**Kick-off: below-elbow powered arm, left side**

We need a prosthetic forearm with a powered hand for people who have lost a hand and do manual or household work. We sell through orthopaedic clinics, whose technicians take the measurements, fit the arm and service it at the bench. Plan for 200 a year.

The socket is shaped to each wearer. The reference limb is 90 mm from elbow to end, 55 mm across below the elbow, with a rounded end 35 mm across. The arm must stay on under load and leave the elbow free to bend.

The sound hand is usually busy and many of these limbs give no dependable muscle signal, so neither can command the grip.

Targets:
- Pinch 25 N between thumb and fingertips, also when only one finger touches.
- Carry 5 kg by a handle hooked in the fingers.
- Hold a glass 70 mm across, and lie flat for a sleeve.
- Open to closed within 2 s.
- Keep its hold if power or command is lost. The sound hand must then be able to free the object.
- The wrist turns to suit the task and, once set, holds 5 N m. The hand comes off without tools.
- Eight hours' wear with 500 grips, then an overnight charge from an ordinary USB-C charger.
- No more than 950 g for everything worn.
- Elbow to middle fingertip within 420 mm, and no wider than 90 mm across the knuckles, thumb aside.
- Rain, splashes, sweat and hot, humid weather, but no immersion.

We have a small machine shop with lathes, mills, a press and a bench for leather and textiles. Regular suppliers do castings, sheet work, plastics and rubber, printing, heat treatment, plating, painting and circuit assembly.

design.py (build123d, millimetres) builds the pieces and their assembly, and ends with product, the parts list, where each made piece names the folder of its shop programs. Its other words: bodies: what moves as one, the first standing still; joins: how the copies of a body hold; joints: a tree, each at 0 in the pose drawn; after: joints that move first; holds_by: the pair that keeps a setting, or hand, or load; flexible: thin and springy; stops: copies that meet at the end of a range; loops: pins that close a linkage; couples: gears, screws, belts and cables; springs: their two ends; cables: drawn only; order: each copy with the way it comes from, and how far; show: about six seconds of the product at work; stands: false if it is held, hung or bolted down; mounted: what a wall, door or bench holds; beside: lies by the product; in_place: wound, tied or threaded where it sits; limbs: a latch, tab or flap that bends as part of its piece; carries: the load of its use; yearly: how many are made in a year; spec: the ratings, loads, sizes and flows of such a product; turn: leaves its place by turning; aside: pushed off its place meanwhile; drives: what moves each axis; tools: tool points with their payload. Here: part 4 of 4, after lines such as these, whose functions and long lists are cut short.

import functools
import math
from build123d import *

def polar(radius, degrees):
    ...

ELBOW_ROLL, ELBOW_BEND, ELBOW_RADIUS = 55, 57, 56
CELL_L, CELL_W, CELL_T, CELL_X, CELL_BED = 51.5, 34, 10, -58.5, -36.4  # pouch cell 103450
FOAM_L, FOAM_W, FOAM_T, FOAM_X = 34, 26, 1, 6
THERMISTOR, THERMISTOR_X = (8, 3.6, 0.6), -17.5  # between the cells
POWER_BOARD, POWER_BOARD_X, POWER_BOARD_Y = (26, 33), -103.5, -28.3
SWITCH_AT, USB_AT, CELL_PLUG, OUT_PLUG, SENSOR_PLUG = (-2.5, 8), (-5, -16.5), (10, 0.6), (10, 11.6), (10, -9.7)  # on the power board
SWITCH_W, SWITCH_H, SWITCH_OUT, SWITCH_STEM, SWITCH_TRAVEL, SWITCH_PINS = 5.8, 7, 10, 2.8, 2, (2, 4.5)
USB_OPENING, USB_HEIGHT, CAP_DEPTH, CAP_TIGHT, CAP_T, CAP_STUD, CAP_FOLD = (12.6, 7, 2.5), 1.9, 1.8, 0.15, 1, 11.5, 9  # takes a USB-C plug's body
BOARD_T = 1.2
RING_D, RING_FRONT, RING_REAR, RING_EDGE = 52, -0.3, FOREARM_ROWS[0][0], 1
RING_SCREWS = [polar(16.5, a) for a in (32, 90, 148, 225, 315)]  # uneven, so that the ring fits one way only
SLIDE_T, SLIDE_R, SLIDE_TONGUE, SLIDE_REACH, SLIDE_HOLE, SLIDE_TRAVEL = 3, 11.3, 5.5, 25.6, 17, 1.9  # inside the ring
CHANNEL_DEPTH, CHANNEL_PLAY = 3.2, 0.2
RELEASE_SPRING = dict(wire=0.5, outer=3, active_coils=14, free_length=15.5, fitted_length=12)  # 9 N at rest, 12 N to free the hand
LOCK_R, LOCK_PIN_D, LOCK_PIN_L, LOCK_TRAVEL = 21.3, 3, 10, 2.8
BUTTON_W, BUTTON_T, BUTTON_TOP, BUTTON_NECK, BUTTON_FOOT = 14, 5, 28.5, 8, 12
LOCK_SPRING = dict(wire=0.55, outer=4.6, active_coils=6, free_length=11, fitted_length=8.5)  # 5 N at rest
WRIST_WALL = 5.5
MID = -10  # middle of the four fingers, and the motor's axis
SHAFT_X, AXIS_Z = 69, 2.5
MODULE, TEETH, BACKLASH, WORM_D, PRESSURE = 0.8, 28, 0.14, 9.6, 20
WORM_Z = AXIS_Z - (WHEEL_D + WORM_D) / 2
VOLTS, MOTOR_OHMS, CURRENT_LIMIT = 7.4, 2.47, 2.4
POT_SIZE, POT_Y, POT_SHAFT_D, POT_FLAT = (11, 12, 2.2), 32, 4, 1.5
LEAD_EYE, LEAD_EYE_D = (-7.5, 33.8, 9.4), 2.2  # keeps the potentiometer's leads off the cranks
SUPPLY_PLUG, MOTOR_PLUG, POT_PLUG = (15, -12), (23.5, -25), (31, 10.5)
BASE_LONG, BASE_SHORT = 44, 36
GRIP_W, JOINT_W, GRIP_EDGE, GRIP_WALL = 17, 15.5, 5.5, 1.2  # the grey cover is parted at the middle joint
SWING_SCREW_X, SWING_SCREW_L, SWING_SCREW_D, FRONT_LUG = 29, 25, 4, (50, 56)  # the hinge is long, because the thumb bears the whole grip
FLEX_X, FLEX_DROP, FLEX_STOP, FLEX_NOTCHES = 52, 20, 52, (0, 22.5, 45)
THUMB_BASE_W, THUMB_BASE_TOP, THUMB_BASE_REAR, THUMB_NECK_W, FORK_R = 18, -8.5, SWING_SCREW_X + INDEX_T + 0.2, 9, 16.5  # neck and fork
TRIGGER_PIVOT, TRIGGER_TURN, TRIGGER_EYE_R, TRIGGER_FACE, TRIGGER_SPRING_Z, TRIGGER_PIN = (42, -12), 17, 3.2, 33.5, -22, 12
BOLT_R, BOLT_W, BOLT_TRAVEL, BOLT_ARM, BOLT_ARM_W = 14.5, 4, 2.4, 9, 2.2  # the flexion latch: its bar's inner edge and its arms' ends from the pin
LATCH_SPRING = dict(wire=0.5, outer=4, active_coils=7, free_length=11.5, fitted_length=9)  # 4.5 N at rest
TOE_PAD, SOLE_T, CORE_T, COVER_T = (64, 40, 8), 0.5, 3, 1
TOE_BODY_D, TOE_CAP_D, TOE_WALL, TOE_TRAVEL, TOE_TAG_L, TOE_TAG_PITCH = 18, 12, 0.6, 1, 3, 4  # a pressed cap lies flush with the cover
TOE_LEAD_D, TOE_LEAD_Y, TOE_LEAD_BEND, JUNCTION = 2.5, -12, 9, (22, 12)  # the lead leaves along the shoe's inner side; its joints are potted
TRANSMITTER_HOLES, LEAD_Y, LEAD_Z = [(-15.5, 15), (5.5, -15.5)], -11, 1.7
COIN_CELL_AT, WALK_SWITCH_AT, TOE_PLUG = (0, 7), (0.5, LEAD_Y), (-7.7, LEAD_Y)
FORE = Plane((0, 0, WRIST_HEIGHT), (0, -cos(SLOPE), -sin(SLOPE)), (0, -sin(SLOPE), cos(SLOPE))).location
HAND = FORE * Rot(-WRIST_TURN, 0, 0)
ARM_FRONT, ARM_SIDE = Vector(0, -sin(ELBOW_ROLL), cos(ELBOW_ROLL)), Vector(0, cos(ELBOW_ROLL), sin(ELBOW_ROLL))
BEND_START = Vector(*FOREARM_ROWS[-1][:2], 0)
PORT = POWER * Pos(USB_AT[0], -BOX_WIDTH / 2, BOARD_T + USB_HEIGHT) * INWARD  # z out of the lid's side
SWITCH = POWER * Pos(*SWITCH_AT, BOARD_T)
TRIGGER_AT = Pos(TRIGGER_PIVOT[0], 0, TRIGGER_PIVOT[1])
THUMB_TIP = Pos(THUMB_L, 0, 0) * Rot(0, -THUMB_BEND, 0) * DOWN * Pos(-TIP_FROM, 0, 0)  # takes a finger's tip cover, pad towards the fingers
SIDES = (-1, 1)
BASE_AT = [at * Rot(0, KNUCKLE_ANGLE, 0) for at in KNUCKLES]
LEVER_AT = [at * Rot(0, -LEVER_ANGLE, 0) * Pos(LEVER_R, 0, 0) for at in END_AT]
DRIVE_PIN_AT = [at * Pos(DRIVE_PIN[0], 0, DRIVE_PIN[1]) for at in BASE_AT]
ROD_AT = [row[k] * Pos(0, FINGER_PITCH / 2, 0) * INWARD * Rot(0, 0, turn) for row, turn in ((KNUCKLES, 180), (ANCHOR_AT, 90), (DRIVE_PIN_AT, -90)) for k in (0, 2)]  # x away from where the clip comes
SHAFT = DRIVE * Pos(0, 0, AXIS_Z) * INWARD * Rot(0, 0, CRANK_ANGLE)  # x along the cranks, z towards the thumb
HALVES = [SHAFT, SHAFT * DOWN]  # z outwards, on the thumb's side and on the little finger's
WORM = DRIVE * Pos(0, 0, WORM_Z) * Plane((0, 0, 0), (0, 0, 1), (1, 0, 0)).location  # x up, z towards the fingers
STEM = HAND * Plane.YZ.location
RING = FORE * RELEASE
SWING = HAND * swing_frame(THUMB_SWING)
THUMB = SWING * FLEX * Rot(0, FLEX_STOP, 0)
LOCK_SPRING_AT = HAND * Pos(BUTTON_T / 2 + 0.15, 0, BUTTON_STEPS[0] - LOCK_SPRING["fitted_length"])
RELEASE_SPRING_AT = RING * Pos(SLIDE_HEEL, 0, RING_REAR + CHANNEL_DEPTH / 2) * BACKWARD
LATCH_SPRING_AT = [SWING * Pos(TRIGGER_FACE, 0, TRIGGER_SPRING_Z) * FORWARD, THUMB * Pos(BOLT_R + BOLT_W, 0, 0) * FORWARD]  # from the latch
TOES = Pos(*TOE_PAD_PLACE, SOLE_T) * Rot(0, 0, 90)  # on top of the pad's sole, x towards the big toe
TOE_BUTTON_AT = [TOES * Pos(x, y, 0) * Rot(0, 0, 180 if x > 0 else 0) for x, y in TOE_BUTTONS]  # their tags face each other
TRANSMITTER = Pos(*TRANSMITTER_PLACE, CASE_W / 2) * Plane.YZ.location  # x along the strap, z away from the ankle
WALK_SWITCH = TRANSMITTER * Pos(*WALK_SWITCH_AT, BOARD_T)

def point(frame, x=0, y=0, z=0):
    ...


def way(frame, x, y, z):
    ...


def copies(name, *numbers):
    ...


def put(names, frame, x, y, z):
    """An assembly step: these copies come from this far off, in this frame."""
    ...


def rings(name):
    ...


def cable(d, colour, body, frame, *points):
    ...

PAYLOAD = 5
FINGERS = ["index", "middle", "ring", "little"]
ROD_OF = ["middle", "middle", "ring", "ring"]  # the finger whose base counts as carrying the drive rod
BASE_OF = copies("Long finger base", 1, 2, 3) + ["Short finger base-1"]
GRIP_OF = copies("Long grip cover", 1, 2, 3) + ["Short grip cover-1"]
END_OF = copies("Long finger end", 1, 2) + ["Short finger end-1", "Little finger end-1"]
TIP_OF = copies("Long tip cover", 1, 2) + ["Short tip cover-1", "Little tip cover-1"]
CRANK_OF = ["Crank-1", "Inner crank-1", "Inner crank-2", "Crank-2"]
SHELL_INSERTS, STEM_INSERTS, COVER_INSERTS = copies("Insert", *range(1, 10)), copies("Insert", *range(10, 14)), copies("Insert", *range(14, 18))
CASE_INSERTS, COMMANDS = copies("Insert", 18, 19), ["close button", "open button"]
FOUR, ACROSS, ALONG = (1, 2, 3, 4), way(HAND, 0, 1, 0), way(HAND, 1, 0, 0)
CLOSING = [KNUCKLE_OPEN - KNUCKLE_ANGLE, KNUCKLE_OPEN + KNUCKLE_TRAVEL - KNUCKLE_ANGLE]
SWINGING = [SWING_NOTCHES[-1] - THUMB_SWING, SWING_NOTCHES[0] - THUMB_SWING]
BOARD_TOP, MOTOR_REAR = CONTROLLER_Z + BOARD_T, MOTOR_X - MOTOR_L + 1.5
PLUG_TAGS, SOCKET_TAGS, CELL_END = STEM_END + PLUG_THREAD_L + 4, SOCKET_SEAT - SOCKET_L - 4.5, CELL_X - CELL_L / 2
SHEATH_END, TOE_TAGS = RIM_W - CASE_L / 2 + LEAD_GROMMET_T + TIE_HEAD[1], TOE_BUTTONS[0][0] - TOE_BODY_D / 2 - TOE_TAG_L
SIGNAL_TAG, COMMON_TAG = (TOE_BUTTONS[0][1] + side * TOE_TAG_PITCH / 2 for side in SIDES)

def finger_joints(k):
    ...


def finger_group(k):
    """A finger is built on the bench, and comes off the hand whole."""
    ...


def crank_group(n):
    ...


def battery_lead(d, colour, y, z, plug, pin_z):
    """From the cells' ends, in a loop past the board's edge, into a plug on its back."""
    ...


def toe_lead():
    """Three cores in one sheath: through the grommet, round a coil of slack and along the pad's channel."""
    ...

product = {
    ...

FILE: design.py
    "joins": [
        # the inserts are melted in, and the standoffs clinched
        *[[insert, host, "press"] for inserts, host in ((SHELL_INSERTS, "Forearm shell-1"), (STEM_INSERTS, "Palm shell-1"), (COVER_INSERTS, "Back cover-1")) for insert in inserts],
        ["Swing insert-1", "Palm shell-1", "press"],
        *[[standoff, "Chassis plate-1", "press"] for standoff in copies("Standoff", 1, 2, 3)],
        # the foam pads are self-adhesive on both faces
        ["Foam pad-1", "Battery box-1", "glue"], ["Foam pad-1", "Cell-1", "glue"], ["Foam pad-2", "Cell-1", "glue"], ["Foam pad-2", "Cell-2", "glue"], ["Thermistor-1", "Cell-1", "glue"],
        ["Switch body-1", "Power board-1", "solder"], ["Switch boot-1", "Battery box-1", "snap"], ["Port cap-1", "Battery box-1", "snap"], ["Socket grommet-1", "Forearm shell-1", "snap"],
        ["Wrist bush-1", "Wrist ring-1", "press"], ["Lock pin-1", "Lock button-1", "press"], ["Light guide-1", "Back cover-1", "glue"], ["Palm pad-1", "Palm shell-1", "snap"],
        ["Potentiometer-1", "Potentiometer mount-1", "glue"], ["Thumb pin-1", "Thumb base-1", "press"], ["Swing sleeve-1", "Thumb base-1", "press"], ["Latch pin-1", "Thumb base-1", "press"], ["Thumb tip cover-1", "Thumb-1", "snap"],
        # the worm shaft's journals are ground to k5, and drawn at their nominal size
        ["Rear bearing inner ring-1", "Worm shaft-1", "press"], ["Front bearing inner ring-1", "Worm shaft-1", "press"], ["Worm pin-1", "Worm shaft-1", "press"],
        ["Tolerance ring-1", "Clutch hub-1", "press"], ["Tolerance ring-1", "Worm wheel-1", "press"],
        *[[part, "Gearbox housing-1", "press"] for part in copies("Shaft bearing cup", 1, 2) + copies("Bar dowel", 1, 2)],
        *[[a, b, "press"] for k, n in enumerate(FOUR) for a, b in ((f"Crank pin-{n}", CRANK_OF[k]), (GRIP_OF[k], BASE_OF[k]), (f"Middle pin-{n}", END_OF[k]), (f"Lever pin-{n}", END_OF[k]))],
        *[[cover, peg, "snap"] for cover, peg in zip(TIP_OF, END_OF)],
        *[[f"Rod clip-{n}", f"Finger rod-{n}", "snap"] for n in range(1, len(ROD_AT) + 1)],
        *[[layer, "Toe pad sole-1", "glue"] for layer in ("Toe pad core-1", *copies("Toe button body", 1, 2))], ["Toe pad cover-1", "Toe pad core-1", "glue"],
        *[[insert, "Transmitter case-1", "press"] for insert in CASE_INSERTS], ["Lead grommet-1", "Transmitter case-1", "snap"],
        ["Switch body-2", "Transmitter board-1", "solder"], ["Switch boot-2", "Transmitter lid-1", "snap"],
    ],
    "joints": [
        {"name": "wrist", "type": "hinge", "on": "forearm", "moves": "palm", "at": point(HAND), "axis": ALONG, "after": {"wrist lock": LOCK_TRAVEL}, "holds_by": ["Lock pin-1", "Wrist ring-1"]},
        {"name": "wrist lock", "type": "slide", "on": "palm", "moves": "lock button", "at": point(STEM, 0, LOCK_R, BUTTON_T / 2), "axis": way(HAND, 0, 0, -1), "range": [0, LOCK_TRAVEL]},
        {"name": "release", "type": "slide", "on": "forearm", "moves": "release slide", "at": point(RING, SLIDE_REACH - 6, 0, RING_REAR + CHANNEL_DEPTH / 2), "axis": way(RING, -1, 0, 0), "range": [0, SLIDE_TRAVEL]},
        {"name": "power switch", "type": "slide", "on": "forearm", "moves": "switch stem", "at": point(FORE * SWITCH, z=SWITCH_OUT), "axis": way(FORE * SWITCH, 0, 0, -1), "range": [0, SWITCH_TRAVEL]},
        {"name": "grip", "type": "hinge", "on": "palm", "moves": "cross shaft", "at": point(SHAFT), "axis": ACROSS, "range": CLOSING},
        {"name": "worm", "type": "hinge", "on": "palm", "moves": "worm", "at": point(WORM), "axis": ALONG},
        *[joint for k in range(4) for joint in finger_joints(k)],
        {"name": "thumb swing", "type": "hinge", "on": "palm", "moves": "thumb base", "at": point(SWING, (THUMB_BASE_REAR + FRONT_LUG[0]) / 2), "axis": ALONG, "range": SWINGING,
         "after": {"swing latch": TRIGGER_TURN}, "holds_by": ["Swing latch-1", "Index plate-1"]},
        {"name": "swing latch", "type": "hinge", "on": "thumb base", "moves": "swing latch", "at": point(SWING * TRIGGER_AT), "axis": way(SWING, 0, -1, 0), "range": [0, TRIGGER_TURN]},
        {"name": "thumb flexion", "type": "hinge", "on": "thumb base", "moves": "thumb", "at": point(THUMB), "axis": way(THUMB, 0, -1, 0), "range": [0, FLEX_NOTCHES[-1]],
         "after": {"flexion latch": BOLT_TRAVEL}, "holds_by": ["Flexion latch-1", "Thumb base-1"]},
        {"name": "flexion latch", "type": "slide", "on": "thumb", "moves": "flexion latch", "at": point(THUMB, BOLT_R + BOLT_W / 2), "axis": way(THUMB, 1, 0, 0), "range": [0, BOLT_TRAVEL]},
        *[{"name": name, "type": "slide", "on": "forearm", "moves": name, "at": point(at, z=CORE_T), "axis": way(at, 0, 0, -1), "range": [0, TOE_TRAVEL]} for name, at in zip(COMMANDS, TOE_BUTTON_AT)],
        {"name": "walking switch", "type": "slide", "on": "forearm", "moves": "walking switch stem", "at": point(WALK_SWITCH, z=SWITCH_OUT), "axis": way(WALK_SWITCH, 0, 0, -1), "range": [0, SWITCH_TRAVEL]},
    ],
    # one drive rod goes through two fingers and both their links
    "loops": [
        *[{"between": [f"{name} link", f"{ROD_OF[k]} base"], "at": point(DRIVE_PIN_AT[k]), "axis": ACROSS} for k, name in enumerate(FINGERS)],
        *[{"between": [f"{name} base", f"{ROD_OF[k]} base"], "at": point(DRIVE_PIN_AT[k]), "axis": ACROSS} for k, name in enumerate(FINGERS) if name != ROD_OF[k]],
        *[{"between": [f"{name} coupler", f"{name} end"], "at": point(LEVER_AT[k]), "axis": ACROSS} for k, name in enumerate(FINGERS)],
    ],
    "limbs": [{"name": "port cap", "of": "Port cap-1", "box": [[-CAP_STUD, -USB_OPENING[1], -CAP_DEPTH - 1], [CAP_FOLD, USB_OPENING[1], CAP_T + 1]],
               "at": point(FORE * PORT, CAP_FOLD, 0, CAP_T / 2), "axis": way(FORE * PORT, 0, 1, 0), "range": [0, 120]}],  # peeled back for charging
    "couples": [{"follows": "worm", "drive": "grip", "ratio": TEETH, "between": ["Worm-1", "Worm wheel-1"]}],
    "stops": [
        *[{"joint": "wrist lock", "at": end, "between": ["Lock button-1", "Palm shell-1"]} for end in (0, LOCK_TRAVEL)],
        *[{"joint": "release", "at": end, "between": ["Release slide-1", "Wrist ring-1"]} for end in (0, SLIDE_TRAVEL)],
        *[{"joint": "power switch", "at": end, "between": ["Switch stem-1", "Switch body-1"]} for end in (0, SWITCH_TRAVEL)],
        *[{"joint": "thumb swing", "at": end, "between": ["Thumb base-1", "Palm shell-1"]} for end in SWINGING],
        *[{"joint": "thumb flexion", "at": end, "between": ["Thumb-1", "Thumb base-1"]} for end in (0, FLEX_NOTCHES[-1])],
        {"joint": "swing latch", "at": 0, "between": ["Swing latch-1", "Index plate-1"]}, {"joint": "swing latch", "at": TRIGGER_TURN, "between": ["Swing latch-1", "Thumb base-1"]},
        {"joint": "flexion latch", "at": 0, "between": ["Flexion latch-1", "Thumb base-1"]}, {"joint": "flexion latch", "at": BOLT_TRAVEL, "between": ["Flexion latch-1", "Thumb-1"]},
        *[{"joint": name, "at": end, "between": [f"Toe button cap-{n}", f"Toe button body-{n}"]} for n, name in enumerate(COMMANDS, 1) for end in (0, TOE_TRAVEL)],
        *[{"joint": "walking switch", "at": end, "between": ["Switch stem-2", "Switch body-2"]} for end in (0, SWITCH_TRAVEL)],
    ],
    "springs": [
        {"copy": "Lock spring-1", "from": ["palm", point(LOCK_SPRING_AT)], "to": ["lock button", point(LOCK_SPRING_AT, z=LOCK_SPRING["fitted_length"])]},
        {"copy": "Release spring-1", "from": ["release slide", point(RELEASE_SPRING_AT)], "to": ["forearm", point(RELEASE_SPRING_AT, z=RELEASE_SPRING["fitted_length"])]},
        *[{"copy": f"Latch spring-{n}", "from": [latch, point(at)], "to": [seat, point(at, z=LATCH_SPRING["fitted_length"])]}
          for n, latch, seat, at in zip((1, 2), ("swing latch", "flexion latch"), ("thumb base", "thumb"), LATCH_SPRING_AT)],
    ],
    # 0.12 N m rated and 0.33 N m at the driver's limit of 2.4 A, times 28 for the worm, which passes 43 % and locks itself; 240 rpm / 28 without load.
    # The peak gives 27 N at the tip of one straight finger, before friction in its pivots. Above 5 to 7 N m the wheel slips on its hub: a knock does no harm, and a dead hand is bent open by the other.
    "drives": [{"joint": "grip", "by": ["Gear motor-1", "Motor shaft-1"], "rated": 1.4, "peak": 3.85, "speed": 51}],
    "tools": [{"on": BASE_OF[1], "at": point(BASE_AT[1], BASE_LONG / 2, 0, -GRIP_W / 2), "payload_kg": PAYLOAD}],  # a handle hooked in the fingers
    "carries": [{"on": BASE_OF, "newtons": 9.81 * PAYLOAD}],
    # Rails:   7.4 V (8.4 V full), 2.4 A peak: two cells in series > power board J1 > 3 A fuse > switched transistor > J2 > coaxial socket > plug > controller J1.
    #          3.3 V, 30 mA: regulator on the controller, for the radio microcontroller, the lamps and the potentiometer.
    #          5 V, 1 A: USB-C socket on the power board, for its two-cell charger, which balances the cells by their middle tap.
    #          3 V, 15 mA peak: CR2032 in its holder on the transmitter board > walking switch > radio microcontroller and motion sensor.
    # Command: two toe buttons > three-core lead > transmitter board J1 > two inputs of its radio microcontroller > Bluetooth, paired > the controller's radio microcontroller > H-bridge.
    #          The hand closes or opens while one button is held. With both or neither pressed, or with the link lost, the motor stops.
    # Motor:   H-bridge MAX22201, which chops the current at 2.4 A by itself (the motor alone would take 3.4 A at 8.4 V) > controller J2 > motor pair.
    #          The microcontroller reads the current and ends the grip; if it hangs, its watchdog lets the bridge fall asleep. The worm holds the grip; there is no brake.
    # Sensors: potentiometer > three leads > controller J3 > analogue input. Thermistor between the cells > power board J4 > charger.
    #          Motion sensor on the transmitter board > its radio microcontroller, which blocks both toe buttons from the heel's lift until the foot is still.
    # Stop:    the push switch on the battery box cuts the 7.4 V rail; the walking switch on the transmitter cuts the commands.
    "cables": [
        *[battery_lead(1.3, colour, CELL_BED + FOAM_T + CELL_T / 2 + cell * (CELL_T + FOAM_T), z, CELL_PLUG, 2.5 * (1.5 - k))
          for k, (colour, cell, z) in enumerate((("red", 0, 12), ("black", 0, 9.5), ("red", 1, -8), ("black", 1, -10.5)))],
        *[cable(0.6, "yellow", "forearm", FORE, (CELL_X + THERMISTOR_X - THERMISTOR[0] / 2, y, k), (CELL_END - 1, y, k), (CELL_END - 3.5, y + 3, k - 1), (CELL_END - 4.5, -16, k - 3), (x + 1.5, -14, z + 2.5), (x, -18, z), (x, POWER_BOARD_Y, z))
          for k in SIDES for x, y, z in [(POWER_BOARD_X + SENSOR_PLUG[0], CELL_BED + FOAM_T + CELL_T + THERMISTOR[2] / 2, SENSOR_PLUG[1] + k)]],
        *[cable(1.4, colour, "forearm", FORE, *[(POWER_BOARD_X + OUT_PLUG[0] + x, POWER_BOARD_Y + up, OUT_PLUG[1] + z) for x, up in ((0, 0), (0, 12), (2, 20))], (-84, 0, 10 + z), (-72, 8, 6 + z),
                (-60, y + 2, z), (SOCKET_TAGS, y, 0))
          for colour, y, z in (("red", 0, -1.25), ("black", -3, 1.25))],
        *[cable(1.4, colour, "palm", HAND, (PLUG_TAGS, 0, z), (-6, y, z / 2), (WRIST_WALL, y, 0), (10, y - 2, 5), (12, y - 6, 14), (SUPPLY_PLUG[0], SUPPLY_PLUG[1] + y, 10), (SUPPLY_PLUG[0], SUPPLY_PLUG[1] + y, BOARD_TOP))
          for colour, y, z in (("red", 1, 1), ("black", -1, -1))],
        *[cable(1.2, colour, "palm", HAND, (MOTOR_REAR, MID + y, WORM_Z + 9.8), (8.6, MID + 2 * y / 3 - 5, -1), (9, MID + y / 3 - 8, 8), (16, MOTOR_PLUG[1] + 3 + y / 3, 13), (MOTOR_PLUG[0], MOTOR_PLUG[1] + y / 3, 10), (MOTOR_PLUG[0], MOTOR_PLUG[1] + y / 3, BOARD_TOP))
          for colour, y in (("red", 3), ("black", -3))],
        *[cable(0.8, colour, "palm", HAND, (SHAFT_X + 2.5 * k, MID + POT_Y + 1.1, AXIS_Z + 7.5),
                *[(SHAFT_X + LEAD_EYE[0] + x, MID + LEAD_EYE[1] + y + out, LEAD_EYE[2] + z) for x, out in ((2, 0), (-1.5, 0), (-5.5, 0.9), (-10, -0.3))],
                (44, 16 + y, 13 + z), (POT_PLUG[0] + 4 + 2 * k, POT_PLUG[1], 13), (POT_PLUG[0] + 2 * k, POT_PLUG[1], BOARD_TOP))
          for colour, k in (("red", -1), ("yellow", 0), ("black", 1)) for y, z in [polar(0.5, 120 * k)]],
        toe_lead(),
        *[cable(0.8, colour, "forearm", TRANSMITTER, (SHEATH_END, LEAD_Y + 0.8 * k, LEAD_Z), (TOE_PLUG[0] - 8, LEAD_Y + 1.8 * k, BOARD_T + 1.8), (TOE_PLUG[0] - 4, LEAD_Y + 2 * k, BOARD_T + 2.2), (TOE_PLUG[0], LEAD_Y + 2 * k, BOARD_T))
          for colour, k in (("red", 1), ("black", 0), ("white", -1))],
        *[cable(0.8, colour, "forearm", TOES, *[(x, y, CORE_T / 2) for x, y in run]) for colour, run in (
            *[(colour, [(0.8 * k, TOE_LEAD_Y + TOE_LEAD_BEND), (2 * k, SIGNAL_TAG - 1.5), (TOE_TAGS * k, SIGNAL_TAG)]) for colour, k in (("red", 1), ("white", -1))],
            ("black", [(0, TOE_LEAD_Y + TOE_LEAD_BEND), (1, SIGNAL_TAG + 1), (TOE_TAGS, COMMON_TAG)]), ("black", [(TOE_TAGS, COMMON_TAG), (-TOE_TAGS, COMMON_TAG)]))],
    ],
    "order": [
        {"group": "motor", "steps": [{"put": ["Gear motor-1", "Motor shaft-1"]}, put("Motor plate-1", HAND, 15, 0, 0), put(copies("Motor screw", 1, 2), HAND, 12, 0, 0)]},
        *[crank_group(n) for n in FOUR],
        *[finger_group(k) for k in range(4)],
        {"group": "potentiometer", "steps": [{"put": ["Potentiometer mount-1"]}, put(["Potentiometer-1", "Potentiometer rotor-1"], HAND, 0, 0, 15)]},
        {"group": "worm", "steps": [
            {"put": ["Worm shaft-1"]}, put("Worm-1", HAND, 22, 0, 0), put("Worm pin-1", HAND, 0, 10, 0), put(rings("Front bearing"), HAND, 8, 0, 0), put(rings("Rear bearing"), HAND, -8, 0, 0)]},
        {"group": "wheel", "steps": [{"put": ["Clutch hub-1"]}, put("Tolerance ring-1", HAND, 0, 12, 0), put("Worm wheel-1", HAND, 0, 12, 0)]},
        {"group": "chassis", "steps": [{"put": ["Chassis plate-1"]}, put(copies("Standoff", 1, 2, 3), HAND, 0, 0, -15)]},
        {"group": "drive", "steps": [
            {"put": ["Gearbox housing-1"]}, put(copies("Bar dowel", 1, 2), HAND, 0, 0, 12), put("Knuckle bar-1", HAND, 0, 0, 15), put(copies("Bar screw", *FOUR), HAND, 0, 0, 16),
            put("@worm", HAND, -32, 0, 0), put("Bearing shim-1", HAND, -5, 0, 0),
            put("@motor", HAND, -15, 0, 0), put(copies("Plate screw", 1, 2), HAND, -10, 0, 0), put("Set screw-1", HAND, 0, 0, 12),
            put("@wheel", HAND, 0, 0, 24), put("@crank 2", HAND, 0, 0, 20), put("@crank 3", HAND, 0, 0, 20),
            put("Cross shaft-1", HAND, 0, 62, 0),
            *[step for n, half in zip((1, 2), HALVES) for step in (
                put(f"Long spacer-{n}", half, 0, 0, 30), put([f"Shaft bearing cup-{n}", f"Shaft bearing needles-{n}"], half, 0, 0, 22),
                put(f"@crank {3 * n - 2}", half, 0, 0, 14), put(f"Short spacer-{n}", half, 0, 0, 10), put(f"Circlip-{n}", half, 0, 0, 8))],
            put("@chassis", HAND, 0, 0, -30), put(copies("Chassis screw", 1, 2), HAND, 0, 0, -10),
            put("@potentiometer", HAND, 0, 15, 0), put(copies("Tapping screw", 3, 4), HAND, 0, 0, -10),
            *[put(f"@{name}", HAND, 25, 0, 0) for name in FINGERS],
            put(copies("Finger rod", 1, 3, 5), HAND, 0, -40, 0), put(copies("Finger rod", 2, 4, 6), HAND, 0, 40, 0),
            *[put(f"Rod clip-{n}", at, -14, 0, 0) for n, at in enumerate(ROD_AT, 1)],
            put("Controller-1", HAND, 0, 0, 15), put(copies("Board screw", 1, 2, 3), HAND, 0, 0, 10)]},
        {"group": "thumb end", "steps": [
            {"put": ["Thumb-1"]}, put("Latch spring-2", THUMB, -36, 0, 0), put("Flexion latch-1", THUMB, 0, 25, 0), put("Thumb tip cover-1", THUMB * THUMB_TIP, 30, 0, 0)]},
        {"group": "thumb", "steps": [
            {"put": ["Thumb base-1"]}, put("Swing sleeve-1", SWING, -20, 0, 0), put("@thumb end", THUMB, 26, 0, 0), put("Thumb pin-1", THUMB, 0, 20, 0),
            put("Latch spring-1", SWING, -14, 0, 0), put("Swing latch-1", SWING, -18, 0, 0), put("Latch pin-1", SWING, 0, 18, 0)]},

        {"group": "cover", "steps": [{"put": ["Back cover-1"]}, put(COVER_INSERTS, HAND, 0, 0, -8), put("Light guide-1", HAND, 0, 0, -30)]},
        {"group": "hand", "steps": [
            {"put": ["Palm shell-1"]}, put(STEM_INSERTS, HAND, -8, 0, 0), put("Swing insert-1", HAND, 33, 0, 0), put("Index plate-1", HAND, 0, -25, 0),
            put("@thumb", SWING, 0, 0, -25), put("Swing screw-1", HAND, 34, 0, 0),
            put("Lock spring-1", HAND, -10, 0, 0), put("Lock button-1", HAND, -10, 0, 0), put("Lock pin-1", HAND, -12, 0, 0),
            put("Hand stem-1", HAND, -10, 0, 0), put(copies("Stem screw", *FOUR), HAND, -30, 0, 0), put("Coaxial plug-1", HAND, -14, 0, 0), put("Friction ring-1", HAND, -32, 0, 0),
            put("@drive", HAND, 0, 0, 60), put(copies("Palm screw", *FOUR), HAND, 0, 0, -25),
            put("@cover", HAND, 0, 0, 45), put(copies("Palm screw", 5, 6, 7, 8), HAND, 0, 0, -40), put("Palm pad-1", HAND, 8, 0, -8)]},
        {"group": "ring", "steps": [
            {"put": ["Wrist ring-1"]}, put("Wrist bush-1", FORE, 18, 0, 0), put("Release slide-1", FORE, -8, 0, 0), put("Release spring-1", FORE, -8, 0, 0)]},
        {"group": "power board", "steps": [{"put": ["Power board-1"]}, put(["Switch body-1", "Switch stem-1"], FORE, 0, -8, 0)]},
        {"group": "battery", "steps": [
            {"put": ["Battery box-1"]}, *[put(name, FORE, 0, 25, 0) for name in ("Switch boot-1", "@power board")], put(copies("Tapping screw", 1, 2), FORE, 0, 10, 0),
            *[put(name, FORE, 0, 25, 0) for name in ("Foam pad-1", "Cell-1", "Thermistor-1", "Foam pad-2", "Cell-2")], put("Port cap-1", FORE, 0, 0, -8)]},
        {"put": ["Forearm shell-1"]},
        put(SHELL_INSERTS[:4], FORE, 0, -10, 0), put(SHELL_INSERTS[4:], FORE, 8, 0, 0),
        {"put": ["Socket grommet-1"], "path": [way(FORE, -18, 0, 0), way(FORE, 0, -40, 0)]}, put("Coaxial socket-1", FORE, 30, 0, 0),
        {"put": ["Socket nut-1"], "path": [way(FORE, -16, 0, 0), way(FORE, 0, -40, 0)]},
        put("@ring", FORE, 15, 0, 0), put(copies("Ring screw", *range(1, len(RING_SCREWS) + 1)), FORE, 30, 0, 0),
        put("Box gasket-1", FORE, 0, -15, 0), put("@battery", FORE, 0, -35, 0), put(copies("Box screw", *FOUR), FORE, 0, -20, 0),
        put("@hand", FORE, 45, 0, 0) | {"aside": {"Release slide-1": way(RING, -SLIDE_TRAVEL, 0, 0)}},
        {"put": ["Liner-1"], "turn": {"at": point(FORE, *(BEND_START + ARM_FRONT * ELBOW_RADIUS)), "axis": way(FORE, *ARM_SIDE), "angle": 110}, "from": way(FORE, *ARM_FRONT), "travel": 40},
        {"group": "toe pad", "steps": [
            {"put": ["Toe pad sole-1"]}, put("Toe pad core-1", TOES, 0, 0, 8), *[put([f"Toe button body-{n}", f"Toe button cap-{n}"], TOES, 0, 0, 8) for n in (1, 2)], put("Toe pad cover-1", TOES, 0, 0, 8)]},
        {"group": "transmitter board", "steps": [{"put": ["Transmitter board-1"]}, put(["Switch body-2", "Switch stem-2"], TRANSMITTER, 0, 0, 8)]},
        {"group": "transmitter lid", "steps": [{"put": ["Transmitter lid-1"]}, put("Switch boot-2", TRANSMITTER, 0, 0, -10)]},
        {"group": "transmitter", "steps": [
            {"put": ["Transmitter case-1"]}, put(CASE_INSERTS, TRANSMITTER, 0, 0, 8), put("Lead grommet-1", TRANSMITTER, -8, 0, 0), {"put": ["Lead tie-1"], "in_place": "tied"},
            put("@transmitter board", TRANSMITTER, 0, 0, 15), put(copies("Tapping screw", 5, 6), TRANSMITTER, 0, 0, 15),
            put("Transmitter gasket-1", TRANSMITTER, 0, 0, 10), put("@transmitter lid", TRANSMITTER, 0, 0, 10), put(copies("Lid screw", 1, 2), TRANSMITTER, 0, 0, 12),
            {"put": ["Ankle strap-1"], "in_place": "threaded"}]},
        put("@toe pad", TOES, 0, 70, 0), put("@transmitter", TRANSMITTER, 0, 0, 80),
    ],
    "show": [
        {"move": {"open button": TOE_TRAVEL}, "seconds": 0.1},
        {"move": {"grip": CLOSING[0], "swing latch": TRIGGER_TURN}, "seconds": 0.75},
        {"move": {"thumb swing": SWINGING[1], "open button": 0}, "seconds": 0.4},
        {"move": {"swing latch": 0, "close button": TOE_TRAVEL}, "seconds": 0.1},
        {"move": {"grip": 27}, "seconds": 1.3},
        {"move": {"wrist lock": LOCK_TRAVEL, "close button": 0}, "seconds": 0.2},
        {"move": {"wrist": 100}, "seconds": 0.8},
        {"move": {"wrist lock": 0, "open button": TOE_TRAVEL}, "seconds": 0.2},
        {"move": {"grip": 0, "swing latch": TRIGGER_TURN, "flexion latch": BOLT_TRAVEL}, "seconds": 0.55},
        {"move": {"thumb swing": SWINGING[0], "open button": 0}, "seconds": 0.4},
        {"move": {"thumb flexion": FLEX_NOTCHES[1]}, "seconds": 0.3},
        {"move": {"swing latch": 0, "flexion latch": 0, "close button": TOE_TRAVEL}, "seconds": 0.1},
        {"move": {"grip": CLOSING[1]}, "seconds": 1.05},
        {"move": {"close button": 0, "open button": TOE_TRAVEL}, "seconds": 0.1},
        {"move": {"grip": CLOSING[0]}, "seconds": 1.8},
    ],
    "stands": False,
    "mounted": ["Forearm shell-1"],  # worn over the liner, and held by its ears above the elbow
    "beside": ["Toe pad sole-1", "Transmitter case-1"],
    "spec": {
        "grams": 835,
        "volts": VOLTS,
        "run_hours": 8,
        # the drive is rigid, so one finger can take the whole grip
        "loads": [{"on": "Thumb tip cover-1", "newtons": 25}, {"on": TIP_OF[0], "newtons": 25}, {"joint": "grip", "newton_metres": 3.85}, {"joint": "wrist", "newton_metres": 5}],
    },
}
